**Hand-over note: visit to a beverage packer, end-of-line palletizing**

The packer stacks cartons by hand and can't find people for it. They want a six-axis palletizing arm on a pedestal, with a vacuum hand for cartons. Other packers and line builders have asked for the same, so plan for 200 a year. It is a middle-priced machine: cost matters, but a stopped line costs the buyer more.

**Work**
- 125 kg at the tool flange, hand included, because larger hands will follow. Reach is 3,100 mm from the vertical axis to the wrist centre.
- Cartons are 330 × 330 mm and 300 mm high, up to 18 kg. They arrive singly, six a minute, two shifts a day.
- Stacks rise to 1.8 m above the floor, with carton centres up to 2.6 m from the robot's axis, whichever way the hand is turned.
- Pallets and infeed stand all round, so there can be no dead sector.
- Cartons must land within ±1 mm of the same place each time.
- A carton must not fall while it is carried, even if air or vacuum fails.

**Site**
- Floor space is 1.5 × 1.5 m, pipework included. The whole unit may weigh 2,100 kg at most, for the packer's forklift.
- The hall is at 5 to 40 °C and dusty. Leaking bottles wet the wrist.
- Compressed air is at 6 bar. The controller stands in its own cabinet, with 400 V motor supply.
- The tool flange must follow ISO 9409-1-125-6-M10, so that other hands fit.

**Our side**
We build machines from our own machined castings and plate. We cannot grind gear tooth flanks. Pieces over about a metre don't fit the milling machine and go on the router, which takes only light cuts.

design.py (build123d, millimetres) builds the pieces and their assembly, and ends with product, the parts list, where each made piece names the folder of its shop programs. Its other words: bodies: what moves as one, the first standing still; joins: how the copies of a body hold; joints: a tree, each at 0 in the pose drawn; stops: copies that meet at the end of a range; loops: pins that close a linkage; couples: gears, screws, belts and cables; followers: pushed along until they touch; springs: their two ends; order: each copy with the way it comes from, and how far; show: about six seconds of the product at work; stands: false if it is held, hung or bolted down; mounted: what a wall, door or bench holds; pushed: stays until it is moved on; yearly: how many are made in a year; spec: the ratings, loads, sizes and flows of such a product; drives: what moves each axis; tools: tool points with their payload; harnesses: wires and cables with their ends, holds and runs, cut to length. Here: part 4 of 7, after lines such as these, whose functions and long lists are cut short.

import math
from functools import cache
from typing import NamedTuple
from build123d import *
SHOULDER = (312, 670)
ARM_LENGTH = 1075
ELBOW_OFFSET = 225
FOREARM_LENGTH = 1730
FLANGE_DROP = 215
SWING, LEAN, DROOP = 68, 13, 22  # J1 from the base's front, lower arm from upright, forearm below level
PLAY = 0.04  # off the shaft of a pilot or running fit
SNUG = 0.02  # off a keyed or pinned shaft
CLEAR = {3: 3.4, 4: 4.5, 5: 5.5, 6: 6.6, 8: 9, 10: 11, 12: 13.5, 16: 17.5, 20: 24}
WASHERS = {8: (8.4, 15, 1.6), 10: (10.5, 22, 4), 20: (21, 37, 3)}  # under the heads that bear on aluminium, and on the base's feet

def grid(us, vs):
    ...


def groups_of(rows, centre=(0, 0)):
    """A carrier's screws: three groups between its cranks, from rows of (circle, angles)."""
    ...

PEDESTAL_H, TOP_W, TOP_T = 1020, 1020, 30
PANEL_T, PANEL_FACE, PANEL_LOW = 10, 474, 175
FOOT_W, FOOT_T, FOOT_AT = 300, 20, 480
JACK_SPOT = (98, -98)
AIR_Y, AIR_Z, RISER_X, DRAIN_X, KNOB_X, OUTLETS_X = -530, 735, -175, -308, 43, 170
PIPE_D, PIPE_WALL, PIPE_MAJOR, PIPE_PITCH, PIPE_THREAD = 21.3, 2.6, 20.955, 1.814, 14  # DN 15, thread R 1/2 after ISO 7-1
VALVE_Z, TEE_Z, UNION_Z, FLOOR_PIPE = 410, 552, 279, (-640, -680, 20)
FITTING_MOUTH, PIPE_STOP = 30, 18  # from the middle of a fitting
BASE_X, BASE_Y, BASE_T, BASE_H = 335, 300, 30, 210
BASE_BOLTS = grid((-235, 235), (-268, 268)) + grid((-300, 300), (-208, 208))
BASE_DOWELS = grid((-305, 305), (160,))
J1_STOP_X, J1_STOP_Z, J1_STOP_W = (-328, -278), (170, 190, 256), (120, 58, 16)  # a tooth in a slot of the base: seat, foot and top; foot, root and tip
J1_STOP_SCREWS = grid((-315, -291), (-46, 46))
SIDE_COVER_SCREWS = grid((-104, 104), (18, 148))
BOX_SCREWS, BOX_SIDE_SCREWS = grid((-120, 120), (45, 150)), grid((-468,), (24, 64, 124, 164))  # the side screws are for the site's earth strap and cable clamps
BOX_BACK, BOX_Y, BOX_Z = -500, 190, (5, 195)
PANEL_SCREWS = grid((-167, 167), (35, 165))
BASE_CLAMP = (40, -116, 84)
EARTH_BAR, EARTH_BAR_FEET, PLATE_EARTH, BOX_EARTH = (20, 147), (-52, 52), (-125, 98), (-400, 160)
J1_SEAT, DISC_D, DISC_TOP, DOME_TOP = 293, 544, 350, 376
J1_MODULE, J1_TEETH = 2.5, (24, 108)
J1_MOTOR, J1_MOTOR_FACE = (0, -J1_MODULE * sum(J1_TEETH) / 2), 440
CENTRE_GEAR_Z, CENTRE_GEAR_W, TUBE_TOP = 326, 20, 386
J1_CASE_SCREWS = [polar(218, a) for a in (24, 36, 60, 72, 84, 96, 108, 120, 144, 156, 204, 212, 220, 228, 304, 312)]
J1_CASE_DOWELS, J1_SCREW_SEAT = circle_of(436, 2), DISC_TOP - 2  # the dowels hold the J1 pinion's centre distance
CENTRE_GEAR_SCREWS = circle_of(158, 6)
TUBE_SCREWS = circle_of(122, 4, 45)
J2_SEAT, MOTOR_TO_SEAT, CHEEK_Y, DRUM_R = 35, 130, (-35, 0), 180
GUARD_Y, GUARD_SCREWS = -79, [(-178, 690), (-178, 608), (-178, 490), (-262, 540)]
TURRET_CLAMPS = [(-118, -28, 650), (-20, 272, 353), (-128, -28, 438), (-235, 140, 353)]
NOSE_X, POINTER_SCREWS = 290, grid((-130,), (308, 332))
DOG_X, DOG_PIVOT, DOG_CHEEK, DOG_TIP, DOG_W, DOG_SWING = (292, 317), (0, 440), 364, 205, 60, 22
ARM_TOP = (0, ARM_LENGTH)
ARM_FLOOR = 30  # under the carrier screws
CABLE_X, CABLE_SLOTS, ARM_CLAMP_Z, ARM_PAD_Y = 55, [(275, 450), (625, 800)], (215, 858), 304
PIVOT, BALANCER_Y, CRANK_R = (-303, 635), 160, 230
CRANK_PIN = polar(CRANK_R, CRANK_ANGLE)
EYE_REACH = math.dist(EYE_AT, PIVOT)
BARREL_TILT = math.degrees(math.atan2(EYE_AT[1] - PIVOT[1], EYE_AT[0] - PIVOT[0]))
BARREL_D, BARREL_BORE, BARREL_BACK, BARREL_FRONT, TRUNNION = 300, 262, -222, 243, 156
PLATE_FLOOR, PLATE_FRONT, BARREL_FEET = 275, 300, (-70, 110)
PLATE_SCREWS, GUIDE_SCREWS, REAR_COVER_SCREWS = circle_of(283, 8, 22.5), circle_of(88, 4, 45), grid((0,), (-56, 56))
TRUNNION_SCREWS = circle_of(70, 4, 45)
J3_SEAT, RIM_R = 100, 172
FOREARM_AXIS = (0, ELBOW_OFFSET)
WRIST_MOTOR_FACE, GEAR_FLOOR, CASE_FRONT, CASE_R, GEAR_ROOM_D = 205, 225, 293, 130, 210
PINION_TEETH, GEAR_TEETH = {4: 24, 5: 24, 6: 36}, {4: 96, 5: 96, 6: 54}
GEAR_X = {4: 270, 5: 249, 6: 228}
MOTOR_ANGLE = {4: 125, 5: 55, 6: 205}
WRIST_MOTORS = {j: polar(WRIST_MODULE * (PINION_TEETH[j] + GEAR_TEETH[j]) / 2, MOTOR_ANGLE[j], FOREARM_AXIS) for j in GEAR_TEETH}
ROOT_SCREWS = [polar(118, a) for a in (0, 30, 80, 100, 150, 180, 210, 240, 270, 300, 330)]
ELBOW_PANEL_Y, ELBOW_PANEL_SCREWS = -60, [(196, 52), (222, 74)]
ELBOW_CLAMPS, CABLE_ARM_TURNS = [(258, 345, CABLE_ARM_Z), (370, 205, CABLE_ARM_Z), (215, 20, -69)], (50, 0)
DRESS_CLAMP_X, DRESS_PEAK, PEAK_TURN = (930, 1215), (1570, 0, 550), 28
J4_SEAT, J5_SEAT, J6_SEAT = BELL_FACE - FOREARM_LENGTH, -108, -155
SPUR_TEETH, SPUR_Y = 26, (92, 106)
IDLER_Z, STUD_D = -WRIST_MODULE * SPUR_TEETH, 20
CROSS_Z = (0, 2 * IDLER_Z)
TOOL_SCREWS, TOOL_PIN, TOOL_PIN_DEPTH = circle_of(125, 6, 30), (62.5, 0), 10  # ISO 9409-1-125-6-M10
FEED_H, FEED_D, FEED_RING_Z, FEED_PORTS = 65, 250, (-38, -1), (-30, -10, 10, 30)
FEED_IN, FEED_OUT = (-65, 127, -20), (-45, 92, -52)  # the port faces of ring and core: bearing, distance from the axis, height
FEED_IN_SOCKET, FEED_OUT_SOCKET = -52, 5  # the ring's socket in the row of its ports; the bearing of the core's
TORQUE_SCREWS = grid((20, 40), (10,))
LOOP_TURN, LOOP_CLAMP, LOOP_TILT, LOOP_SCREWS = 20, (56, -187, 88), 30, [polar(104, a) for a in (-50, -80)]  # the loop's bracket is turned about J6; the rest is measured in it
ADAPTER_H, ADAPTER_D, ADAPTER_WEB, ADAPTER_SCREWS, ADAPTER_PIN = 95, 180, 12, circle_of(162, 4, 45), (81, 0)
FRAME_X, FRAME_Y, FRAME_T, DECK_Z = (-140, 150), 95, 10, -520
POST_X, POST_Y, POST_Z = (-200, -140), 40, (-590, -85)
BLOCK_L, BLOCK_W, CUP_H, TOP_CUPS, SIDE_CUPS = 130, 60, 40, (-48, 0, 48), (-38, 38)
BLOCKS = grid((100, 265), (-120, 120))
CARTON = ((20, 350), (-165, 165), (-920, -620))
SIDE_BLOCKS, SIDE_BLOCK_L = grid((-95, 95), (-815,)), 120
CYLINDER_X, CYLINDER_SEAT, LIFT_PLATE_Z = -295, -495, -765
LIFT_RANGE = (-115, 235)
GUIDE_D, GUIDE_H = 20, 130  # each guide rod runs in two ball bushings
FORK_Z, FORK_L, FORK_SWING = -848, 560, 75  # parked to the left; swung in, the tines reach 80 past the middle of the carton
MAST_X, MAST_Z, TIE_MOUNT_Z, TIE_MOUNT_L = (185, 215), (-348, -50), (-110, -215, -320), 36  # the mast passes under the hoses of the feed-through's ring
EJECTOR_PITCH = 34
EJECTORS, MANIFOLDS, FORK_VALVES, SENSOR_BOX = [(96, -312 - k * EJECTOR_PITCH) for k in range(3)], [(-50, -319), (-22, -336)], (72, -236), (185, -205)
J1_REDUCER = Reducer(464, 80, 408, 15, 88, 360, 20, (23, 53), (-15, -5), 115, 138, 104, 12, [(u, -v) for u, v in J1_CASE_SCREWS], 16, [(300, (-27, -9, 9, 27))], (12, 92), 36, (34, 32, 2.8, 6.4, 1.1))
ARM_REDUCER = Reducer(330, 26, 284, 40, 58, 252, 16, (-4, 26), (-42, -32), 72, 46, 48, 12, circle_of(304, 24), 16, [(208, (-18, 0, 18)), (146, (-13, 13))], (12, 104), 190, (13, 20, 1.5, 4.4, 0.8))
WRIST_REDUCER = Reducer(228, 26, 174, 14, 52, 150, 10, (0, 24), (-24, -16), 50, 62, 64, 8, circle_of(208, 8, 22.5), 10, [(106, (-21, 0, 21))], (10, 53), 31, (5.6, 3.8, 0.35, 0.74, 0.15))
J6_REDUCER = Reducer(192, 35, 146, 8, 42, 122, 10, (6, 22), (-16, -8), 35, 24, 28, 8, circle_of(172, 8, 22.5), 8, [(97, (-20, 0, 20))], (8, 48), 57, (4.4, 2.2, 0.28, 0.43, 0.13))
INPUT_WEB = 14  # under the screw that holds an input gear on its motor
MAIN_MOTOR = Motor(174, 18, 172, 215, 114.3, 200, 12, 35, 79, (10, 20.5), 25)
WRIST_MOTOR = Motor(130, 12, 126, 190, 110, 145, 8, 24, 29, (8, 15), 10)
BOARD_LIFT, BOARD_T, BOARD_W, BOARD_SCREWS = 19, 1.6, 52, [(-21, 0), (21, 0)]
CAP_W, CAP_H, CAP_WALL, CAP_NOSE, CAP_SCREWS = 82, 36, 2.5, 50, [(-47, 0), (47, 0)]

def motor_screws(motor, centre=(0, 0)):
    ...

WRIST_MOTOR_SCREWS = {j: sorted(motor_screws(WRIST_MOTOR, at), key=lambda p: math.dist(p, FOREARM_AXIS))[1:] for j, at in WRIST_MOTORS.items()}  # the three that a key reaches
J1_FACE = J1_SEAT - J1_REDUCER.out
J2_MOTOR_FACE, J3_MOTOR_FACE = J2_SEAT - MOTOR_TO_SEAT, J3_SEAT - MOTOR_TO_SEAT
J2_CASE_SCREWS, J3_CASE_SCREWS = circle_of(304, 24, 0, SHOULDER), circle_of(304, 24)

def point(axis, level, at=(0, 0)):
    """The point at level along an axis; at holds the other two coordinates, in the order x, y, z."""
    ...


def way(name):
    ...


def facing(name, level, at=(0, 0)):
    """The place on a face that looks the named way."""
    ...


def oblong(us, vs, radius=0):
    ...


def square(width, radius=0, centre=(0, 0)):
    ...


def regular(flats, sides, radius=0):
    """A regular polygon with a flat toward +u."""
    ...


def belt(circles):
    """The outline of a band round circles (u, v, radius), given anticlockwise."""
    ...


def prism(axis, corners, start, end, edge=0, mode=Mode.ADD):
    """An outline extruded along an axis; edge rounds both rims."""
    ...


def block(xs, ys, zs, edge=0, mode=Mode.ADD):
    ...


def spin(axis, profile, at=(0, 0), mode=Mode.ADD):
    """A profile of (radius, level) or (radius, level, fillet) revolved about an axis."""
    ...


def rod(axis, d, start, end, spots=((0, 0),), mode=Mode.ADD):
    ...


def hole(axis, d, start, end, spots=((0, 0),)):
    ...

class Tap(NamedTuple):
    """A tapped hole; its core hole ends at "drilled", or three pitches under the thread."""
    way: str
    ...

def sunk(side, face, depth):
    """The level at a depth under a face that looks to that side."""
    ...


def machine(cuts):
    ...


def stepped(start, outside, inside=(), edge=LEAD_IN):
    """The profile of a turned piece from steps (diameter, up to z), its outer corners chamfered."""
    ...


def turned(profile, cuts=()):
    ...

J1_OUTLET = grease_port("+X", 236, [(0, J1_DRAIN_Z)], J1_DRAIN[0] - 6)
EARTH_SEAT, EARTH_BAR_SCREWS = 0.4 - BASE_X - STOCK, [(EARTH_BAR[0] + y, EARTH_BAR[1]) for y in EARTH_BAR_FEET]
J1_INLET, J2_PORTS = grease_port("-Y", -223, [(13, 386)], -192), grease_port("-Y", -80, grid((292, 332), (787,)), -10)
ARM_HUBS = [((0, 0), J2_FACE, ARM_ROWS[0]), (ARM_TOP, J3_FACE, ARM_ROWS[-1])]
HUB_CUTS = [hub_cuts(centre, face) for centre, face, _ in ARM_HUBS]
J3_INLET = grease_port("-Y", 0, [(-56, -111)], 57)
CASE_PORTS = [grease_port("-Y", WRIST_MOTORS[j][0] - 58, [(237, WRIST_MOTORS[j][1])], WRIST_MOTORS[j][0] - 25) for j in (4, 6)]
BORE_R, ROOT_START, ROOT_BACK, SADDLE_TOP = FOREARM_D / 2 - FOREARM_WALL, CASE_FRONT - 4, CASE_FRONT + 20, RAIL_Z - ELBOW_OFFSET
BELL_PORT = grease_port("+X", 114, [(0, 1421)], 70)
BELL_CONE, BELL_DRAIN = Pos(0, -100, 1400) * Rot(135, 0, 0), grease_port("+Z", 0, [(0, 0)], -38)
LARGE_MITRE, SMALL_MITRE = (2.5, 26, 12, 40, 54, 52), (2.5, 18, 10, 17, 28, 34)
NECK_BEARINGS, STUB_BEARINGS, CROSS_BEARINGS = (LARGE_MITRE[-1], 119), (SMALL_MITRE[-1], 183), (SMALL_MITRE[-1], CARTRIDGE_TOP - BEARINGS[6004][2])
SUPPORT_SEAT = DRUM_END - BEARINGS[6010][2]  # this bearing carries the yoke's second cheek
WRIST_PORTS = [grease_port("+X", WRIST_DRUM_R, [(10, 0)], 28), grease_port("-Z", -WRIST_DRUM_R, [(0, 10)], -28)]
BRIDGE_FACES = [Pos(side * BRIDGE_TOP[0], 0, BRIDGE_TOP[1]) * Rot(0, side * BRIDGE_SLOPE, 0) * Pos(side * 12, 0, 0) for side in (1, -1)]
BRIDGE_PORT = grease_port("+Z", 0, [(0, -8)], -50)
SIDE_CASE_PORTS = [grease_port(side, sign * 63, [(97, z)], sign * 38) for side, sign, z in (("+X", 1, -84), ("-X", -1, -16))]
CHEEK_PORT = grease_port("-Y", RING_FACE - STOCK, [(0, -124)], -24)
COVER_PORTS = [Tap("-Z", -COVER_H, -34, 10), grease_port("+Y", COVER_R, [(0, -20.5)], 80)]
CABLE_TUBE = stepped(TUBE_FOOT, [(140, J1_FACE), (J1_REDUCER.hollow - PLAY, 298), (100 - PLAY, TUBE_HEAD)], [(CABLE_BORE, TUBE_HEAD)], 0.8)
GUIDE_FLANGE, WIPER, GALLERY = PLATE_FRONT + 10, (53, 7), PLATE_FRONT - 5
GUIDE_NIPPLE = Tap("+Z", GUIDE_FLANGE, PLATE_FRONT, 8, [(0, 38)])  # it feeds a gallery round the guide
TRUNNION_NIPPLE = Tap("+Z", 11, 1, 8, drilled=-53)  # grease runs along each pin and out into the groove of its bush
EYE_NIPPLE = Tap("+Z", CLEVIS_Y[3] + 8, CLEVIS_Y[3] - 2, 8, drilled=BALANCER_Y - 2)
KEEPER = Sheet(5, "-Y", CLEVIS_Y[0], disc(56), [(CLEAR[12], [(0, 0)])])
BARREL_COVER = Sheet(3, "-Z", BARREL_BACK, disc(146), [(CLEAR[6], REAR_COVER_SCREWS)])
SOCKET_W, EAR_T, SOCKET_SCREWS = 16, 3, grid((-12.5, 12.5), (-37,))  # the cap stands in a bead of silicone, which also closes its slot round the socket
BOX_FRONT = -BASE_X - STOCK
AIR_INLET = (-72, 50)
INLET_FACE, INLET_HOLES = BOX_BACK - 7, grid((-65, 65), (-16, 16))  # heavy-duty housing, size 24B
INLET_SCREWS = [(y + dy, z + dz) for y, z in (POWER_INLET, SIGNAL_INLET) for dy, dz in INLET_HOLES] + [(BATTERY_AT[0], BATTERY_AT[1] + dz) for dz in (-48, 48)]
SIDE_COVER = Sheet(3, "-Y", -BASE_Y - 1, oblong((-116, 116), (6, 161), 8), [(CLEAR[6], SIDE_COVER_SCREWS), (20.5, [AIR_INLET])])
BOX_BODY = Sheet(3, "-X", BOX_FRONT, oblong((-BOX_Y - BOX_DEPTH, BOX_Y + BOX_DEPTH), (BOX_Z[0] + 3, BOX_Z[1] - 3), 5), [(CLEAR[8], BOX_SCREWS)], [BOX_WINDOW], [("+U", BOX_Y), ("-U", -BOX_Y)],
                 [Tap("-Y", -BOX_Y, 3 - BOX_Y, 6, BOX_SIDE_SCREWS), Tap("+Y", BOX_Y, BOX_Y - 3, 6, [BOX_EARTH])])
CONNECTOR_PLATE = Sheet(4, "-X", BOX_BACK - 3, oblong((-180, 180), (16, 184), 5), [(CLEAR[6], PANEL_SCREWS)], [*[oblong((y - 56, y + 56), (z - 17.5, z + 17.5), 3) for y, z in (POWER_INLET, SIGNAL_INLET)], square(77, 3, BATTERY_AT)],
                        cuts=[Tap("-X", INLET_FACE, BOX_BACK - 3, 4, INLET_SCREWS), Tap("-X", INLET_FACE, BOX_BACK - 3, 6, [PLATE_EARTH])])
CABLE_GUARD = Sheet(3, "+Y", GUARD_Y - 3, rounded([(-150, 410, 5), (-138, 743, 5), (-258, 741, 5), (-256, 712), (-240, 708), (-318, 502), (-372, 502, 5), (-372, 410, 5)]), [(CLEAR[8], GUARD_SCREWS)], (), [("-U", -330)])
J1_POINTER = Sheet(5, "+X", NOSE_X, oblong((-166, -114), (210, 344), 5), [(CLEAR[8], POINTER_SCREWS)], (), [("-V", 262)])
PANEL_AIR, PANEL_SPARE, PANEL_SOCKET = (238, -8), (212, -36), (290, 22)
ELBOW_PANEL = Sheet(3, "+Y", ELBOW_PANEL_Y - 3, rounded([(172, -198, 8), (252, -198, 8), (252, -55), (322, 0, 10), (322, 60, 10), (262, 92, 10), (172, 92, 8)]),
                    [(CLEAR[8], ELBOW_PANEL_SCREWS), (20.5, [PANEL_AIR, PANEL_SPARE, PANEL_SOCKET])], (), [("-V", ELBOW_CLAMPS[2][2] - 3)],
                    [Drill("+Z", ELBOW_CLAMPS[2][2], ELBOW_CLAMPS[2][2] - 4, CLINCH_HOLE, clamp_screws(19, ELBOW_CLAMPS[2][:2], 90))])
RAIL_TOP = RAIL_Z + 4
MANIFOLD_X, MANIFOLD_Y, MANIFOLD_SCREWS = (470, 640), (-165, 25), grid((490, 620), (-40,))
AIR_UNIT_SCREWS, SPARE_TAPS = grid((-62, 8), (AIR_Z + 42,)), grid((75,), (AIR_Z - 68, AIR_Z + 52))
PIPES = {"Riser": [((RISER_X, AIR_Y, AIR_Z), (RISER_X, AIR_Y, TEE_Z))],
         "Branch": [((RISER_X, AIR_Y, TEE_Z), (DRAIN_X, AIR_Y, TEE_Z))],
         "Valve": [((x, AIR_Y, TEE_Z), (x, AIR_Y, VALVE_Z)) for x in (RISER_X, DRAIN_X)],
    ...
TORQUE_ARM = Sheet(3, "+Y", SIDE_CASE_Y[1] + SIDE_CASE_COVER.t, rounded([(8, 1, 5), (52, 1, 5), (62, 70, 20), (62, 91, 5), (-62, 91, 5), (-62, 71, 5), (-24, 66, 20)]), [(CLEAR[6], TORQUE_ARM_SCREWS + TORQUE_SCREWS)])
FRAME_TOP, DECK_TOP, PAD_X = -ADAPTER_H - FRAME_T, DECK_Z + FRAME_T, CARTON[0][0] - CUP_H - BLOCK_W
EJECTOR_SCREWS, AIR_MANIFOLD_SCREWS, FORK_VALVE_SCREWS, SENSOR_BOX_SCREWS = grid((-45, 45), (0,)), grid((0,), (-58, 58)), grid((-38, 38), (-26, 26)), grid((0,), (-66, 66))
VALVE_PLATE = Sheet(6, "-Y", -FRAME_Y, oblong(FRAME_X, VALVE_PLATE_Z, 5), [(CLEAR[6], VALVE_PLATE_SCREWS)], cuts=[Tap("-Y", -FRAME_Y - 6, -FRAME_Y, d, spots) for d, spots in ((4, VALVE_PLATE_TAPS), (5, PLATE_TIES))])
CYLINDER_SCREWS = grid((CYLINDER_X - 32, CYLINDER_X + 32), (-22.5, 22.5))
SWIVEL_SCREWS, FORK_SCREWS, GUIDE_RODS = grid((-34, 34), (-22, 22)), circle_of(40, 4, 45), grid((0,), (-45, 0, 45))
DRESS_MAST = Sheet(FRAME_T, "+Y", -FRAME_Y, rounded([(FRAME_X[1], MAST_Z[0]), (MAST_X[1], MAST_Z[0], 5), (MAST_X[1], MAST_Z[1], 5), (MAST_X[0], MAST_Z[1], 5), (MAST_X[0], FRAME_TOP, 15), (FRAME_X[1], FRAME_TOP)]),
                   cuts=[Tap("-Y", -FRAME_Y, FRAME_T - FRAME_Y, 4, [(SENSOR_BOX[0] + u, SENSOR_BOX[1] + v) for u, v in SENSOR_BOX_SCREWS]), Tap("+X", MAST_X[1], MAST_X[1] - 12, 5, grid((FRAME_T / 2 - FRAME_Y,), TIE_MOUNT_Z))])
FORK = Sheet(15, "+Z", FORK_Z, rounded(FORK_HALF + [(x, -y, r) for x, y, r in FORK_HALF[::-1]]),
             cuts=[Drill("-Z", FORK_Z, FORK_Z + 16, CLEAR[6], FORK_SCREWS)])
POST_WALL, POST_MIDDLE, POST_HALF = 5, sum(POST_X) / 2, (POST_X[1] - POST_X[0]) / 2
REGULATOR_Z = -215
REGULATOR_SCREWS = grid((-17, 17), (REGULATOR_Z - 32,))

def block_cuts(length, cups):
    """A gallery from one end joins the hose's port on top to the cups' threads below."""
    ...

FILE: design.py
def inlet():
    with BuildPart() as housing:
        prism("Z", oblong((-70, 70), (-21.5, 21.5), 4), 0, 4)
        prism("Z", oblong((-60, 60), (-21.5, 21.5), 4), 4, 28)
        prism("Z", oblong((-55.5, 55.5), (-17, 17), 4), -11, 0)
        prism("Z", oblong((-56, 56), (-17.5, 17.5), 2), 14, 28, mode=Mode.SUBTRACT)
        hole("Z", CLEAR[4], 0, 4, INLET_HOLES)
    return housing.part


EARTH_BAR_H, TOOTHED_T, LUG_T = 16, 0.7, 1


def earth_bar():
    """On two feet; the wires enter from +y, under a clamping screw each."""
    feet = grid(EARTH_BAR_FEET, (0,))
    with BuildPart() as bar:
        block((-60, 60), (-7, 7), (4, EARTH_BAR_H), 1)
        rod("Z", 12, 0, 5, feet)
        rod("Z", 6, EARTH_BAR_H - 1, EARTH_BAR_H + 3, grid(range(-36, 37, 8), (0,)))
        hole("Z", CLEAR[6], 0, EARTH_BAR_H, feet)
    return bar.part


def battery_case():
    with BuildPart() as case:
        prism("Z", oblong((-42, 42), (-55, 55), 5), 0, 4)
        prism("Z", square(76, 5), -58, 12, 2)
        hole("Z", CLEAR[4], 0, 4, grid((0,), (-48, 48)))
    return case.part


def valve_manifold():
    with BuildPart() as manifold:
        block(MANIFOLD_X, MANIFOLD_Y, (0, 44), 2)
        with Locations(*[(x, 0, 0) for x in (519, 543, 567, 591)]):
            block((-10, 10), (MANIFOLD_Y[0] + 5, MANIFOLD_Y[1] - 5), (40, 78), 2)
        hole("Z", 6, 0, 12, MANIFOLD_SCREWS)
    return manifold.part


FITTING_THREAD, FITTING_L, ELBOW_FITTING = 9, 24, (22, 0, 19)  # the elbow's mouth
PORT_DEPTH = FITTING_THREAD + 2


def feed_journal(gap):
    """The line between the feed-through's core and ring."""
    return [(80 + gap, FEED_RING_Z[0]), (80 + gap, -12 - gap), (86 + gap, -12 - gap), (86 + gap, gap - 5), (80 + gap, gap - 5), (80 + gap, FEED_RING_Z[1])]


def feed_ports(face):
    _, level, z = face
    return Tap("+X", level, level - PORT_DEPTH, 10, grid(FEED_PORTS, (z,)), level - PORT_DEPTH)


FEED_RING_TAPS = [(0, Tap("+Y", TORQUE_ARM.level, TORQUE_ARM.level - 16, 6, TORQUE_SCREWS)), (LOOP_TURN, Tap("+Z", FEED_RING_Z[1], FEED_RING_Z[1] - 18, 8, LOOP_SCREWS)), (FEED_IN[0], feed_ports(FEED_IN))]  # each with its turn


def feed_ring():
    low, top = FEED_RING_Z
    with BuildPart() as housing:
        spin("Z", [(FEED_D / 2, low, 2), (FEED_D / 2, top, 2), *feed_journal(0.05)[::-1]])
        block((10, 50), (TORQUE_ARM.level - 16, TORQUE_ARM.level), (top - 4, 20), 1)  # lug for the torque arm
        with Locations(Rot(0, 0, -142)):  # brush housing
            block((FEED_D / 2 - 20, FEED_D / 2 + 16), (-20, 20), (low + 1, 12), 3)
        with Locations(Rot(0, 0, FEED_IN[0])):
            block((100, FEED_IN[1]), (FEED_IN_SOCKET - 12, FEED_PORTS[-1] + 12), (low + 3, top - 3), 2)
        for turn, tap in FEED_RING_TAPS:
            with Locations(Rot(0, 0, turn)):
                machine([tap])
    return housing.part


def feed_core():
    """Both faces follow ISO 9409-1-125-6-M10; the screws pass through."""
    low, top = FEED_RING_Z
    with BuildPart() as core:
        spin("Z", [(40, -FEED_H), (ADAPTER_D / 2, -FEED_H, 1), (ADAPTER_D / 2, low - 1, 1), (80, low - 1), *feed_journal(0)[1:-1], (80, 0, 0.5), (40 - PLAY / 2, 0), (40 - PLAY / 2, 5, 0.5), (25, 5), (25, 6 - FEED_H), (40, 6 - FEED_H)])
        with Locations(Rot(0, 0, FEED_OUT[0])):
            block((70, FEED_OUT[1]), (FEED_PORTS[0] - 10, FEED_PORTS[-1] + 10), (1 - FEED_H, low - 2), 2)
            machine([feed_ports(FEED_OUT)])
        hole("Z", CLEAR[10], -FEED_H, 0, TOOL_SCREWS)
        for side, face in (("+Z", 0), ("-Z", -FEED_H)):
            hole("Z", 10, face, sunk(side, face, TOOL_PIN_DEPTH + 0.5), [TOOL_PIN])
    return core.part


# The units of the valve plate stand on z = 0; y is up.
UNIT_H, BASE_BLOCK_H, UNIT_EAR = 40, 25, 5
EJECTOR_L, AIR_MANIFOLD_L, FORK_VALVE_SIZE, SENSOR_BOX_L = 104, 104, (90, 62, 50), 150
EJECTOR_PORTS = [Tap("+Z", UNIT_H, UNIT_H - PORT_DEPTH, 10, grid((-28,), (8, -8)) + grid((0, 32), (0,))), Tap("-X", -EJECTOR_L / 2, PORT_DEPTH - EJECTOR_L / 2, 10, [(9, 16)])]  # feed, blow-off, two of vacuum; gauge
AIR_MANIFOLD_PORTS = [Tap("+Z", UNIT_H, UNIT_H - PORT_DEPTH, 10, grid((0,), (EJECTOR_PITCH, 0, -EJECTOR_PITCH))), Tap("+Y", AIR_MANIFOLD_L / 2, AIR_MANIFOLD_L / 2 - PORT_DEPTH, 10, [(0, 25)], -EJECTOR_PITCH - 6)]  # outlets; inlet and gallery
FORK_VALVE_INLET = Tap("+Y", FORK_VALVE_SIZE[1] / 2, FORK_VALVE_SIZE[1] / 2 - PORT_DEPTH, 10, [(22, 13)])
FORK_VALVE_OUTLETS, FORK_VALVE_SOCKETS = grid((12, -12), (18, 8)), [(-5, 11), (25, -11)]  # lift, lower, swing in, swing out; lift valve, swing valve
SENSOR_BOX_PORTS = grid((0,), (48, 24, 0, -24, -48))


def ejector():
    with BuildPart() as unit:
        block((-EJECTOR_L / 2, EJECTOR_L / 2), (1 - EJECTOR_PITCH / 2, EJECTOR_PITCH / 2 - 1), (0, UNIT_H), 2)
        spin("X", [(0, EJECTOR_L / 2), (11, EJECTOR_L / 2), (11, EJECTOR_L / 2 + 22, 3), (0, EJECTOR_L / 2 + 22)], (0, 26))  # silencer
        machine(EJECTOR_PORTS)
        hole("Z", CLEAR[4], 0, UNIT_H, EJECTOR_SCREWS)
    return unit.part


def air_manifold():
    half = AIR_MANIFOLD_L / 2
    with BuildPart() as unit:
        block((-11, 11), (-half, half), (0, UNIT_H), 1.5)
        prism("Z", oblong((-8, 8), (-half - 12, half + 12), 4), 0, UNIT_EAR)
        machine(AIR_MANIFOLD_PORTS[:1])
        machine(AIR_MANIFOLD_PORTS[1:])
        hole("Z", CLEAR[4], 0, UNIT_EAR, AIR_MANIFOLD_SCREWS)
    return unit.part


def fork_valves():
    length, width, height = FORK_VALVE_SIZE
    with BuildPart() as unit:
        block((-length / 2, length / 2), (-width / 2, width / 2), (0, BASE_BLOCK_H), 1.5)
        for _, y in FORK_VALVE_SOCKETS:
            block((3 - length / 2, length / 2 - 3), (y - 9, y + 9), (BASE_BLOCK_H - 3, height), 2)
        machine([FORK_VALVE_INLET])
        hole("X", 4, -length / 2, 14 - length / 2, FORK_VALVE_OUTLETS)
        hole("Z", CLEAR[4], 0, BASE_BLOCK_H, FORK_VALVE_SCREWS)
    return unit.part


def sensor_box():
    with BuildPart() as unit:
        block((-15, 15), (-SENSOR_BOX_L / 2, SENSOR_BOX_L / 2), (0, BASE_BLOCK_H), 3)
        rod("Z", 12, BASE_BLOCK_H, BASE_BLOCK_H + 2, SENSOR_BOX_PORTS)
        hole("Z", CLEAR[4], 0, BASE_BLOCK_H, SENSOR_BOX_SCREWS)
    return unit.part


def vacuum_switch():
    with BuildPart() as unit:
        spin("Z", [(0, 2), (1.5, 2), (1.5, -FITTING_THREAD), (5, -FITTING_THREAD), (5, 5), (9, 5), (9, 28, 2), (0, 28)])
        prism("Z", regular(14, 6), 0, 5)
    return unit.part


def tie_mount():
    """A stand-off with a slot for a cable tie."""
    with BuildPart() as mount:
        rod("Z", 5, -5, 0)
        prism("Z", regular(10, 6), 0, TIE_MOUNT_L)
        block((-6, 6), (-2.5, 2.5), (TIE_MOUNT_L - 6, TIE_MOUNT_L - 3), mode=Mode.SUBTRACT)
    return mount.part


def regulator():
    """On the post's side; its ports look along x, and the inlet has an elbow."""
    with BuildPart() as unit:
        block((-24, 24), (-POST_Y - 4, -POST_Y), (REGULATOR_Z - 40, REGULATOR_Z + 20))
        block((-20, 20), (-POST_Y - 42, -POST_Y - 2), (REGULATOR_Z - 20, REGULATOR_Z + 20), 3)
        spin("Z", [(0, REGULATOR_Z), (14, REGULATOR_Z), (14, REGULATOR_Z + 62, 4), (0, REGULATOR_Z + 62)], (0, -POST_Y - 22))
        block((19, 29), (-POST_Y - 48, -POST_Y - 17), (REGULATOR_Z - 5, REGULATOR_Z + 5), 2)
        hole("Y", CLEAR[4], -POST_Y - 4, -POST_Y, REGULATOR_SCREWS)
        hole("X", 4, -20, 20, [(-POST_Y - 22, REGULATOR_Z)])
    return unit.part


def suction_cup():
    with BuildPart() as cup:
        spin("Z", [(2.5, 10), (5, 10), (5, 0), (9, 0), (9, -16), (20, -23), (13, -29), (23, -CUP_H), (20.5, -CUP_H), (10, -29), (15, -23), (2.5, -17)])
    return cup.part


def hose_fitting():
    return turned(stepped(-FITTING_THREAD, [(10, 0), (15, FITTING_L)], [(6, FITTING_L)]))


def elbow_fitting():
    """The elbow swivels on its nipple; the hose leaves along +x."""
    reach, _, height = ELBOW_FITTING
    with BuildPart() as elbow:
        spin("Z", [(0, -FITTING_THREAD), (5, -FITTING_THREAD), (5, 6), (6.5, 6), (6.5, height + 8, 2), (0, height + 8)])
        prism("Z", regular(13, 6), 0, 5)
        spin("X", [(0, 0), (5.5, 0), (5.5, 8), (7, 9), (7, reach, 1), (0, reach)], (0, height))
        hole("Z", 7, -FITTING_THREAD, height + 4)
        hole("X", 6, 0, reach, [(0, height)])
    return elbow.part


TOP_PORT_TURN = -50


def lift_cylinder():
    with BuildPart() as barrel:
        block((-42, 42), (-68, 68), (0, 20), 2)
        rod("Z", 2 * GUIDE_D, 20, GUIDE_H, GUIDE_RODS[::2])
        spin("Z", [(0, 20), (26, 20), (26, 62), (22, 62), (22, 440), (26, 440), (26, 480, 3), (0, 480)])
        block((-32, -20), (-7, 7), (70, 430), 2)  # position sensor
        rod("Z", 14, 478, 500)  # elbow of the top port
        with Locations(Rot(0, 0, TOP_PORT_TURN)):
            rod("X", 11, 0, 20, [(0, 493)])
        hole("Z", 40, 50, 440)
        hole("Z", 16.1, 0, 60)
        hole("Z", GUIDE_D + SNUG, 0, GUIDE_H, GUIDE_RODS[::2])
        hole("Z", CLEAR[6], 0, 20, [(x - CYLINDER_X, y) for x, y in CYLINDER_SCREWS])
    return barrel.part


def lift_rod():
    low = LIFT_PLATE_Z - CYLINDER_SEAT
    with BuildPart() as slide:
        block((-44, 44), (-58, 58), (low, low + 12), 2)
        rod("Z", 16, low + 5, 170)
        rod("Z", GUIDE_D, low + 5, GUIDE_H - LIFT_RANGE[0] + 2, GUIDE_RODS[::2])
        rod("Z", 39.9, 50 - LIFT_RANGE[0], 440 - LIFT_RANGE[1])
        hole("Z", CLEAR[6], low, low + 12, SWIVEL_SCREWS)
    return slide.part


SWIVEL_PORTS, SWIVEL_PORT_Y = grid((-12, 12), (LIFT_PLATE_Z - 28,)), -56


def swivel_body():
    with BuildPart() as body:
        block((-46, 46), (-40, 40), (LIFT_PLATE_Z - 54, LIFT_PLATE_Z), 3)
        absorbers = grid((-24, 24), (LIFT_PLATE_Z - 34,))
        rod("X", 14, -80, -44, absorbers)
        rod("X", 20, -52, -44, absorbers)
        rod("Y", 13, SWIVEL_PORT_Y, -38, SWIVEL_PORTS)  # speed controllers
        hole("Z", 30.1, LIFT_PLATE_Z - 54, LIFT_PLATE_Z - 10)
        hole("Z", 6, LIFT_PLATE_Z - 16, LIFT_PLATE_Z, SWIVEL_SCREWS)
    return body.part


def swivel_table():
    with BuildPart() as table:
        spin("Z", stepped(FORK_Z + FORK.t, [(62, LIFT_PLATE_Z - 54.2), (30, LIFT_PLATE_Z - 10.2)]))
        hole("Z", 6, FORK_Z, LIFT_PLATE_Z - 54, FORK_SCREWS)
    return table.part


def carton():
    with BuildPart() as case:
        block(*CARTON, 2)
    return case.part


def air_unit():
    """Pressure switch, regulator with gauge, filter and shut-off valve on two wall brackets; the pipe's axis is x."""
    wall = -PANEL_FACE - AIR_Y
    with BuildPart() as unit:
        rod("X", 32, RISER_X, 82)
        for x in (RISER_X, -97, -27, KNOB_X):
            block((x - 26, x + 26), (-26, 26), (-30, 28), 5)
        spin("Z", [(0, -28), (22, -28), (20, -84, 4), (9, -88), (9, -130, 4), (0, -130)], (-97, 0))
        spin("Z", [(0, -28), (25, -28), (24, -96, 10), (0, -96)], (-27, 0))
        rod("Z", 12, 20, 50, [(KNOB_X, 0)])
        rod("Y", 44, -48, -20, [(-97, 2), (RISER_X, 2)])
        for x, z in AIR_UNIT_SCREWS:
            block((x - 7, x + 7), (0, wall), (-18, 18))
            block((x - 12, x + 12), (wall - 5, wall), (-20, 56))
            hole("Y", CLEAR[8], wall - 5, wall, [(x, z - AIR_Z)])
        hole("X", 12, RISER_X, 82)
        hole("X", PIPE_MAJOR, 66, 82)
        hole("Z", PIPE_MAJOR, -30, 0, [(RISER_X, 0)])
    return unit.part


def air_knob():
    return turned([(0, 50), (6, 50), (6, 28), (25, 28), (25, 40), (22, 42), (21, 76, 5), (0, 76)])


OUTLET_PITCH, OUTLET_MOUTH, LONG_NIPPLE = 70, 52, (70, OUTLETS_X - PIPE_STOP)
OUTLETS_Z, SHORT_NIPPLE = [-OUTLET_PITCH * k for k in (1, 2, 3, 4)], (PIPE_STOP, OUTLET_PITCH - PIPE_STOP)


def pipe_nipple(ends, hexagon):
    with BuildPart() as nipple:
        rod("Z", PIPE_MAJOR, *ends)
        prism("Z", regular(24, 6), (sum(ends) - hexagon) / 2, (sum(ends) + hexagon) / 2)
        hole("Z", 13, *ends)
    return nipple.part


def outlet_coupling():
    """Its valve, which the hose opens."""
    return turned(stepped(PIPE_STOP, [(PIPE_MAJOR, FITTING_MOUTH + 1), (24, FITTING_MOUTH + 8), (16, OUTLET_MOUTH)], [(7, OUTLET_MOUTH)]))


def pipe_cap():
    return turned([(0, -6), (14, -6, 4), (14, FITTING_MOUTH, 1), (PIPE_MAJOR / 2, FITTING_MOUTH), (PIPE_MAJOR / 2, 14), (9, 14), (9, 0), (0, 0)])


def pipe_tee():
    with BuildPart() as tee:
        rod("Z", 28, -30, 30)
        rod("X", 27, -30, 0)
        hole("Z", 14, -30, 30)
        hole("X", 13, -30, 0)
        for axis, mouth in (("Z", 30), ("Z", -30), ("X", -30)):
            hole(axis, PIPE_MAJOR, mouth, math.copysign(14, mouth))
    return tee.part


def pipe_elbow():
    """Its mouths look along +x and +z."""
    with BuildPart() as elbow:
        Sphere(14.5)
        for axis in "XZ":
            spin(axis, [(0, 6), (13, 6), (13.5, FITTING_MOUTH - 6), (15.5, FITTING_MOUTH - 5), (15.5, FITTING_MOUTH, 1), (0, FITTING_MOUTH)])
        for axis, d in zip("XZ", (14, 13)):
            hole(axis, d, -7, FITTING_MOUTH)
            hole(axis, PIPE_MAJOR, 14, FITTING_MOUTH)
    return elbow.part


def pipe_union():
    with BuildPart() as coupling:
        prism("Z", regular(27, 8), -FITTING_MOUTH, FITTING_MOUTH)
        prism("Z", regular(44, 8, 2), -9, 9, 1.5)
        hole("Z", 14, -14, 14)
        for side in (1, -1):
            hole("Z", PIPE_MAJOR, side * 14, side * FITTING_MOUTH)
    return coupling.part


VALVE_BALL_D, VALVE_STEM_D, VALVE_BORE = 24, 9, 13


def ball_valve():
    with BuildPart() as valve:
        prism("Z", regular(28, 6), -30, 30)
        rod("Z", 35, -13, 13)
        rod("Y", 14, -28, 0)
        Sphere(VALVE_BALL_D / 2, mode=Mode.SUBTRACT)
        hole("Y", VALVE_STEM_D, -28, 0)
        hole("Z", VALVE_BORE, -30, 30)
        hole("Z", PIPE_MAJOR, 14, 30)
        hole("Z", PIPE_MAJOR, -30, -14)
    return valve.part


def valve_lever():
    """Lever, nut, stem and ball; the valve is open with the lever along the pipe."""
    with BuildPart() as lever:
        prism("Y", belt([(0, 0, 9), (0, -85, 8)]), -34, -28, 2)
        prism("Y", regular(12, 6), -39, -34)
        rod("Y", VALVE_STEM_D - 0.1, -28, -8)
        Sphere(VALVE_BALL_D / 2 - 0.05)
        hole("Z", VALVE_BORE, -VALVE_BALL_D / 2, VALVE_BALL_D / 2)
    return lever.part


# ================================================================ the links' frames
WORLD = Location()
BASE = Pos(0, 0, PEDESTAL_H)
TURRET = BASE * Rot(0, 0, SWING)
ARM = TURRET * Pos(point("Y", 0, SHOULDER)) * Rot(0, LEAN, 0)
ELBOW = ARM * Pos(0, 0, ARM_LENGTH) * Rot(0, DROOP - LEAN, 0)
FOREARM = ELBOW * facing("+X", 0, FOREARM_AXIS)
WRIST = ELBOW * Pos(FOREARM_LENGTH, 0, ELBOW_OFFSET)
YOKE = WRIST * Rot(0, -DROOP, 0)
HAND = YOKE * Pos(0, 0, -FLANGE_DROP)
BARREL = TURRET * Pos(point("Y", BALANCER_Y, PIVOT)) * Rot(0, 90 - BARREL_TILT, 0)
ROD = BARREL * Pos(0, 0, EYE_REACH)
NECK = WRIST * facing("-X", 0)
CYLINDER = HAND * Pos(CYLINDER_X, 0, 0)
FORK_AT = CYLINDER * Rot(0, 0, FORK_SWING - 180)
POST = HAND * Pos(POST_MIDDLE, 0, 0)
AIR = Pos(0, AIR_Y, AIR_Z)
QUARTERS = [Rot(0, 0, a) for a in (0, 90, 180, 270)]
FEET = [quarter * Pos(FOOT_AT, -FOOT_AT) for quarter in QUARTERS]

CASES = {1: TURRET * facing("-Z", J1_SEAT), 2: TURRET * facing("+Y", J2_SEAT, SHOULDER), 3: ELBOW * facing("+Y", J3_SEAT), 4: WRIST * facing("+X", J4_SEAT), 5: YOKE * facing("+Y", J5_SEAT), 6: YOKE * facing("-Z", J6_SEAT)}
CARRIERS = {**CASES, 1: BASE * facing("-Z", J1_SEAT), 2: ARM * facing("+Y", J2_SEAT), 3: ARM * facing("+Y", J3_SEAT, ARM_TOP), 5: WRIST * facing("+Y", J5_SEAT) * Rot(0, 0, 180)}
REDUCERS = {1: J1_REDUCER, 2: ARM_REDUCER, 3: ARM_REDUCER, 4: WRIST_REDUCER, 5: WRIST_REDUCER, 6: J6_REDUCER}


def motor_place(frame, shaft, socket, level, at=(0, 0)):
    return frame * Plane(point(shaft, level, at), way(shaft).cross(way(socket)), way(shaft)).location


MOTORS = {1: motor_place(TURRET, "-Z", "-X", J1_MOTOR_FACE, J1_MOTOR), 2: motor_place(TURRET, "+Y", "-Z", J2_MOTOR_FACE, SHOULDER), 3: motor_place(ELBOW, "+Y", "-Z", J3_MOTOR_FACE),
          **{j: motor_place(ELBOW, "+X", "+Z" if j == 5 else "-Y", WRIST_MOTOR_FACE, WRIST_MOTORS[j]) for j in (4, 5, 6)}}
MOTOR_OF = {j: MAIN_MOTOR if j < 4 else WRIST_MOTOR for j in MOTORS}
MAIN_PLACES, WRIST_PLACES = [MOTORS[j] for j in (1, 2, 3)], [MOTORS[j] for j in (4, 5, 6)]
ENCODERS = {j: MOTORS[j] * Pos(0, 0, -MOTOR_OF[j].length) * Rot(0, 180, 0) * Rot(0, 0, 180 * (j == 5)) for j in MOTORS}


def in_mesh(turn, teeth, mate_teeth, toward):
    """How far a gear is turned to mesh with one that is turned by turn, and lies toward that angle from it."""
    return toward + 180 + 180 / mate_teeth - (turn - toward) * teeth / mate_teeth


ROTORS = {**MOTORS, 1: TURRET * facing("-Z", J1_MOTOR_FACE, J1_MOTOR) * Rot(0, 0, in_mesh(0, J1_TEETH[1], J1_TEETH[0], 90)),
          **{j: ELBOW * facing("+X", WRIST_MOTOR_FACE, WRIST_MOTORS[j]) * Rot(0, 0, in_mesh(0, GEAR_TEETH[j], PINION_TEETH[j], MOTOR_ANGLE[j])) for j in (4, 5, 6)}}
IDLER_TURN = in_mesh(10, SPUR_TEETH, SPUR_TEETH, 90)
CROSS_TURNS = (10, in_mesh(IDLER_TURN, SPUR_TEETH, SPUR_TEETH, 90))
CARTRIDGES = [YOKE * facing("+Y", 0, (0, z)) for z in CROSS_Z]
CROSSES = [at * Rot(0, 0, turn) for at, turn in zip(CARTRIDGES, CROSS_TURNS)]
IDLER_AT = YOKE * facing("+Y", 0, (0, IDLER_Z)) * Rot(0, 0, IDLER_TURN)
J6_STUB_AT = NECK * Rot(0, 0, DROOP)
J5_INPUT_AT = WRIST * facing("-Y", 0) * Rot(0, 0, 180 / LARGE_MITRE[1])
J6_INPUT_AT = YOKE * facing("-Z", CROSS_Z[1]) * Rot(0, 0, 10 - CROSS_TURNS[1])
SMALL_MITRES = [J6_STUB_AT, *CROSSES, J6_INPUT_AT]
TRUNNIONS = [TURRET * facing("-Y", CHEEK_Y[0], PIVOT), TURRET * facing("+Y", 2 * BALANCER_Y - CHEEK_Y[0], PIVOT)]
TOP_BLOCKS_AT = [HAND * Pos(x, y, DECK_Z) for x, y in BLOCKS]
SIDE_BLOCKS_AT = [HAND * Plane(point("X", PAD_X, at), (0, 0, 1), (-1, 0, 0)).location for at in SIDE_BLOCKS]
OUTLETS_AT = [AIR * Pos(OUTLETS_X, 0, z) for z in OUTLETS_Z]
EJECTORS_AT, MANIFOLDS_AT, (FORK_VALVES_AT,) = ([HAND * facing("-Y", -FRAME_Y - VALVE_PLATE.t, at) for at in places] for places in (EJECTORS, MANIFOLDS, [FORK_VALVES]))
SENSOR_BOX_AT = HAND * facing("-Y", -FRAME_Y, SENSOR_BOX)
FEED_IN_AT, FEED_OUT_AT, LOOP_AT = (HAND * Rot(0, 0, turn) for turn in (FEED_IN[0], FEED_OUT[0], LOOP_TURN))
VALVES_AT = [Pos(x, AIR_Y, VALVE_Z) for x in (RISER_X, DRAIN_X)]
PIPES_AT = {name: [Plane(a, z_dir=Vector(b) - Vector(a)).location for a, b in runs] for name, runs in PIPES.items()}
ELBOWS_AT = [Plane(PIPES[name][0][1], way(x), way(z)).location for name, x, z in (("Branch", "+X", "-Z"), ("Down", "-Y", "+Z"), ("Floor", "-X", "+Y"))]
DOG_AT = TURRET * facing("+X", 0, DOG_PIVOT)
TUBE_MOUTHS = [BASE * facing(side, limit(z for _, z in CABLE_TUBE)) for side, limit in (("-Z", min), ("+Z", max))]


def mouths(frame, *cuts):
    return [frame * facing(cut.way, cut.top, at) for cut in cuts for at in cut.spots]


def numbered(piece, groups):
    """The names of a piece's copies, for groups of (body, places)."""
    owners = [name for name, (_, places) in groups.items() for _ in places]
    return {name: [f"{piece}-{k}" for k, owner in enumerate(owners, 1) if owner == name] for name in groups}


def places_of(groups):
    return [at for _, places in groups.values() for at in places]


def carrier_dowel(j):
    r = REDUCERS[j]
    return CARRIERS[j] * facing("-Z", r.out, (r.dowel[1], 0))


GAUGE_PORTS = [mouth for at in EJECTORS_AT for mouth in mouths(at, EJECTOR_PORTS[1])]
PORTS = {"base": ("base", mouths(BASE, J1_OUTLET)), "turret": ("turret", mouths(TURRET, J1_INLET, J2_PORTS)), "arm": ("arm", mouths(ARM, *[cuts[-1] for cuts in HUB_CUTS])),
         "elbow": ("elbow", mouths(ELBOW, J3_INLET, *CASE_PORTS) + mouths(FOREARM, BELL_PORT) + mouths(FOREARM * BELL_CONE, BELL_DRAIN)), "wrist": ("wrist", mouths(WRIST, *WRIST_PORTS)),
         "yoke": ("yoke", mouths(CASES[5], *COVER_PORTS) + mouths(YOKE, CHEEK_PORT, *SIDE_CASE_PORTS) + [at for face in BRIDGE_FACES for at in mouths(YOKE * face, BRIDGE_PORT)]),
         **{f"top block {k}": ("hand", mouths(at, block_cuts(BLOCK_L, TOP_CUPS)[0])) for k, at in enumerate(TOP_BLOCKS_AT, 1)},
         "side blocks": ("hand", [mouth for at in SIDE_BLOCKS_AT for mouth in mouths(at, block_cuts(SIDE_BLOCK_L, SIDE_CUPS)[0])]), "ejectors": ("hand", GAUGE_PORTS[1:])}
# Push-in fittings by the unit that each is screwed into; an elbow is turned toward its hose
EJECTOR_TURNS, BLOCK_TURNS = [(160, 160, -30, -20), (160, 160, 205, 212), (160, 160, -35, -10)], (-35, 35, 35, -65)
HOSE_FITTINGS = {"side blocks": ("hand", SIDE_BLOCKS_AT), "ring": ("yoke", mouths(FEED_IN_AT, feed_ports(FEED_IN))), "core": ("hand", mouths(FEED_OUT_AT, feed_ports(FEED_OUT))),
                 "units": ("hand", [mouth for at in MANIFOLDS_AT for mouth in mouths(at, AIR_MANIFOLD_PORTS[1])] + mouths(FORK_VALVES_AT, FORK_VALVE_INLET))}
ELBOW_FITTINGS = {"top blocks": ("hand", [at * Rot(0, 0, turn) for at, turn in zip(TOP_BLOCKS_AT, BLOCK_TURNS)]),
                  **{f"manifold {k}": ("hand", mouths(at, AIR_MANIFOLD_PORTS[0])) for k, at in enumerate(MANIFOLDS_AT, 1)},
                  **{f"ejector {k}": ("hand", [mouth * Rot(0, 0, turn) for mouth, turn in zip(mouths(at, EJECTOR_PORTS[0]), turns)]) for k, (at, turns) in enumerate(zip(EJECTORS_AT, EJECTOR_TURNS), 1)}}
TIE_MOUNTS = {"mast": ("hand", mouths(HAND, DRESS_MAST.cuts[1])), "plate": ("hand", mouths(HAND, VALVE_PLATE.cuts[1]))}

NIPPLES = {"trunnions": ("turret", [at for trunnion in TRUNNIONS for at in mouths(trunnion, TRUNNION_NIPPLE)]), "eye": ("arm", mouths(ARM * facing("+Y", 0, CRANK_PIN), EYE_NIPPLE)), "guide": ("barrel", mouths(BARREL, GUIDE_NIPPLE))}
# Dowels by diameter, and by the copy that each is pressed into
DOWELS = {12: {"Top plate-1": ("base", [BASE * Pos(*BASE_DOWELS[0])]), "Base-1": ("base", [carrier_dowel(1)])},
          10: {"Wrist housing-1": ("wrist", [carrier_dowel(4), carrier_dowel(5)])},
          8: {"Tool flange-1": ("hand", [carrier_dowel(6)]), "Adapter-1": ("hand", [HAND * facing("-Z", -ADAPTER_H, ADAPTER_PIN)])}}
# Diamond pins only clock: each is relieved toward the dowel or spigot that centres its pair
DIAMOND_PINS = {12: {"Top plate-1": ("base", [BASE * Pos(*BASE_DOWELS[1])]), "Turret-1": ("turret", [TURRET * facing("-Z", J1_SEAT, at) for at in J1_CASE_DOWELS]),
                     "Lower arm-1": ("arm", [carrier_dowel(2), carrier_dowel(3)])},
                10: {"Tool flange-1": ("hand", [HAND * facing("-Z", 0, TOOL_PIN)]), "Adapter-1": ("hand", [HAND * facing("+Z", -FEED_H, TOOL_PIN)])}}
PRESSED_PINS = {f"{name} {d}x{2 * d}": groups for name, sizes in (("Pin", DOWELS), ("Diamond pin", DIAMOND_PINS)) for d, groups in sizes.items()}
SMALL_PARTS = {"Plug M10": PORTS, "Grease nipple": NIPPLES, "Hose fitting": HOSE_FITTINGS, "Elbow fitting": ELBOW_FITTINGS, "Tie mount": TIE_MOUNTS, **PRESSED_PINS}

UNIONS = [BASE * facing("-Y", SIDE_COVER.level - SIDE_COVER.t, AIR_INLET), *[ELBOW * facing("-Y", ELBOW_PANEL.level, at) for at in (PANEL_AIR, PANEL_SPARE)]]
EARTH_BAR_AT, EARTH_STUDS = BASE * facing("-X", EARTH_SEAT, EARTH_BAR), {"box": BASE * facing("-Y", BOX_Y - BOX_BODY.t, BOX_EARTH), "plate": BASE * facing("+X", CONNECTOR_PLATE.level, PLATE_EARTH)}
ELBOW_SOCKET = ELBOW * facing("-Y", ELBOW_PANEL.level, PANEL_SOCKET)

ACROSS = Rot(0, 0, 90)
CLAMPS = {28: [BASE * facing("-Y", BASE_CLAMP[1], BASE_CLAMP[::2]), TURRET * facing("-Y", TURRET_CLAMPS[0][1], TURRET_CLAMPS[0][::2])],
          15: [TURRET * facing("-Y", TURRET_CLAMPS[2][1], TURRET_CLAMPS[2][::2])],
          24: [TURRET * Pos(TURRET_CLAMPS[3]) * ACROSS, TURRET * Pos(TURRET_CLAMPS[1]), *[ARM * facing("+Y", ARM_PAD_Y, (CABLE_X, z)) * ACROSS for z in ARM_CLAMP_Z],
               *[ELBOW * facing("-Z", at[2], at[:2]) * Rot(0, 0, 90 - turn) for at, turn in zip(ELBOW_CLAMPS, CABLE_ARM_TURNS)]],
          19: [ELBOW * Pos(ELBOW_CLAMPS[2])],
          35: [*[ELBOW * Pos(x, 0, RAIL_TOP) for x in DRESS_CLAMP_X], ELBOW * Pos(DRESS_PEAK) * Rot(0, 0, PEAK_TURN), LOOP_AT * facing("-Y", LOOP_CLAMP[1], LOOP_CLAMP[::2]) * Rot(0, 0, LOOP_TILT)]}

# O-rings by bore: the face that squeezes each, and its body. Carrier faces, cable tube, forearm root, side case cover and plugs take liquid sealant.
MOTOR_BODY = {1: "turret", 2: "turret", 3: "elbow", 4: "elbow", 5: "elbow", 6: "elbow"}
O_RINGS = {**{bore: [(MOTORS[j] * facing("-Z", 0), MOTOR_BODY[j]) for j in axes] for bore, axes in ((115, (1, 2, 3)), (110, (4, 5, 6)))}, 408: [(CASES[1], "turret")],
           277: [(CASES[j] * Pos(0, 0, -ARM_REDUCER.back), MOTOR_BODY[j]) for j in (2, 3)], 175: [(CASES[4], "elbow"), (CASES[5], "yoke")], 146: [(CASES[6], "yoke")]}

# Ball bearings: place, the copy in the bore, the copy round it
BALL_BEARINGS = {
    6820: [(BASE * Pos(0, 0, z), "Cable tube-1", "J1 reducer input-1") for z in (298, CENTRE_GEAR_Z + CENTRE_GEAR_W - 13)],
    6915: [(FOREARM * Pos(0, 0, 296), "J4 gear-1", "Forearm-1")],
    6910: [(FOREARM * Pos(0, 0, GEAR_X[4]), "J5 gear-1", "J4 gear-1")],
    6908: [(FOREARM * Pos(0, 0, GEAR_X[5]), "J6 gear-1", "J5 gear-1")],
    6004: [(FOREARM * Pos(0, 0, GEAR_FLOOR - 12), "J6 gear-1", "Elbow housing-1"),
           *[(at * Pos(0, 0, z), f"Cross shaft-{k}", f"Cartridge-{k}") for k, at in enumerate(CROSSES, 1) for z in CROSS_BEARINGS]],
    6009: [(NECK * Pos(0, 0, z), "J5 spindle-1", "Wrist housing-1") for z in NECK_BEARINGS],
    6010: [(WRIST * facing("+Y", SUPPORT_SEAT), "Cartridge-1", "Wrist housing-1")],
    6804: [(NECK * Pos(0, 0, z), "J6 stub-1", "J5 spindle-1") for z in STUB_BEARINGS],
    6202: [(IDLER_AT * Pos(0, 0, SPUR_Y[0]), "Idler stud-1", "Idler-1")],
}


# ================================================================ screws: class 12.9; they, the rod nut, the rod eye and the lock nut are set with thread locker
class Fixing(NamedTuple):
    body: str
    d: int
    length: int
    places: list


def fixing(body, d, length, frame, side, level, spots=((0, 0),)):
    return Fixing(body, d, length, [frame * facing(side, level, at) for at in spots])


CLAMP_BODY = {28: ["base", "turret"], 15: ["turret"], 24: ["turret", "turret", "arm", "arm", "elbow", "elbow"], 19: ["elbow"], 35: ["elbow", "elbow", "elbow", "yoke"]}
FIXINGS = {
    **{f"jack {k}": fixing("base", 20, 50, foot, "+Z", 50, [JACK_SPOT]) for k, foot in enumerate(FEET, 1)},
    "air unit": fixing("base", 8, 16, WORLD, "-Y", -PANEL_FACE - 5, AIR_UNIT_SCREWS),
    "base": fixing("base", 20, 55, BASE, "+Z", BASE_T - 2 + WASHERS[20][2], BASE_BOLTS),
    "J1 carrier": fixing("base", 16, 50, BASE, "-Z", 181, groups_of(J1_REDUCER.carrier_rows)),
    "J1 stop": fixing("base", 12, 50, BASE, "+Z", J1_STOP_Z[1], J1_STOP_SCREWS),
    "cable tube": fixing("base", 6, 20, BASE, "-Z", J1_FACE - 8, TUBE_SCREWS),
    "side cover": fixing("base", 6, 12, BASE, "-Y", SIDE_COVER.level - SIDE_COVER.t, SIDE_COVER_SCREWS),
    "box": fixing("base", 8, 16, BASE, "-X", BOX_FRONT - BOX_BODY.t, BOX_SCREWS),
    "box side": fixing("base", 6, 12, BASE, "-Y", -BOX_Y, BOX_SIDE_SCREWS),
    "connector plate": fixing("base", 6, 12, BASE, "-X", INLET_FACE, PANEL_SCREWS),
    "inlets": fixing("base", 4, 10, BASE, "-X", INLET_FACE - 4, INLET_SCREWS),
    "earth bar": fixing("base", 6, 30, BASE, "-X", EARTH_SEAT - EARTH_BAR_H, EARTH_BAR_SCREWS),
    **{f"{name} earth": fixing("base", 6, 12, at, "+Z", TOOTHED_T + LUG_T) for name, at in EARTH_STUDS.items()},
    "centre gear": fixing("centre gear", 8, 30, TURRET, "+Z", CENTRE_GEAR_Z + CENTRE_GEAR_W, CENTRE_GEAR_SCREWS),
    "J1 case": fixing("turret", 12, 80, TURRET, "+Z", J1_SCREW_SEAT, J1_CASE_SCREWS),
    "guard": fixing("turret", 8, 16, TURRET, "-Y", CABLE_GUARD.level, GUARD_SCREWS),
    "pointer": fixing("turret", 8, 16, TURRET, "+X", J1_POINTER.level + J1_POINTER.t, POINTER_SCREWS),
    "dog": fixing("turret", 16, 55, DOG_AT, "+Z", DOG_X[1] + 5),
    **{f"motor {j}": fixing(MOTOR_BODY[j], MAIN_MOTOR.screw, 35, MOTORS[j], "-Z", -MAIN_MOTOR.flange_t, motor_screws(MAIN_MOTOR)) for j in (1, 2, 3)},
    **{f"motor {j}": fixing("elbow", WRIST_MOTOR.screw, 25, ELBOW, "-X", WRIST_MOTOR_FACE - WRIST_MOTOR.flange_t, spots) for j, spots in WRIST_MOTOR_SCREWS.items()},
    **{f"board {j}": fixing(MOTOR_BODY[j], 3, 8, at, "+Z", BOARD_LIFT + BOARD_T, BOARD_SCREWS) for j, at in ENCODERS.items()},
    **{f"socket {j}": fixing(MOTOR_BODY[j], 3, 8, at, "+Z", EAR_T, SOCKET_SCREWS) for j, at in ENCODERS.items()},
    **{f"cap {j}": fixing(MOTOR_BODY[j], 4, 10, at, "+Z", EAR_T, CAP_SCREWS) for j, at in ENCODERS.items()},
    "pinion 1": fixing("rotor 1", 12, 25, ROTORS[1], "+Z", MAIN_MOTOR.shaft_end + 8),
    **{f"pinion {j}": fixing(f"rotor {j}", 12, 35, ROTORS[j], "+Z", MAIN_MOTOR.shaft_end + 1 + INPUT_WEB) for j in (2, 3)},
    **{f"pinion {j}": fixing(f"rotor {j}", 8, 25, ROTORS[j], "+Z", WRIST_MOTOR.shaft_end + 6) for j in (4, 5, 6)},
    "J2 case": fixing("turret", 12, 50, TURRET, "+Y", J2_SEAT + ARM_REDUCER.flange_t, J2_CASE_SCREWS),
    "J3 case": fixing("elbow", 12, 50, ELBOW, "+Y", J3_SEAT + ARM_REDUCER.flange_t, J3_CASE_SCREWS),
    **{f"J{j} carrier": fixing("arm", 16, 55, ARM, "+Y", face + ARM_FLOOR, groups_of(ARM_REDUCER.carrier_rows, centre)) for j, (centre, face, _) in enumerate(ARM_HUBS, 2)},
    **{f"trunnion {k}": fixing("turret", 6, 16, at, "+Z", 4, TRUNNION_SCREWS) for k, at in enumerate(TRUNNIONS, 1)},
    "keeper": fixing("arm", 12, 25, ARM, "-Y", KEEPER.level - KEEPER.t, [CRANK_PIN]),
    "front plate": fixing("barrel", 8, 60, BARREL, "+Z", PLATE_FRONT - 14, PLATE_SCREWS),
    "guide": fixing("barrel", 6, 20, BARREL, "+Z", GUIDE_FLANGE, GUIDE_SCREWS),
    "barrel cover": fixing("barrel", 6, 12, BARREL, "-Z", BARREL_BACK - BARREL_COVER.t, REAR_COVER_SCREWS),
    "forearm": fixing("elbow", 10, 45, FOREARM, "+Z", ROOT_BACK + WASHERS[10][2], ROOT_SCREWS),
    "elbow panel": fixing("elbow", 8, 16, ELBOW, "-Y", ELBOW_PANEL.level, ELBOW_PANEL_SCREWS),
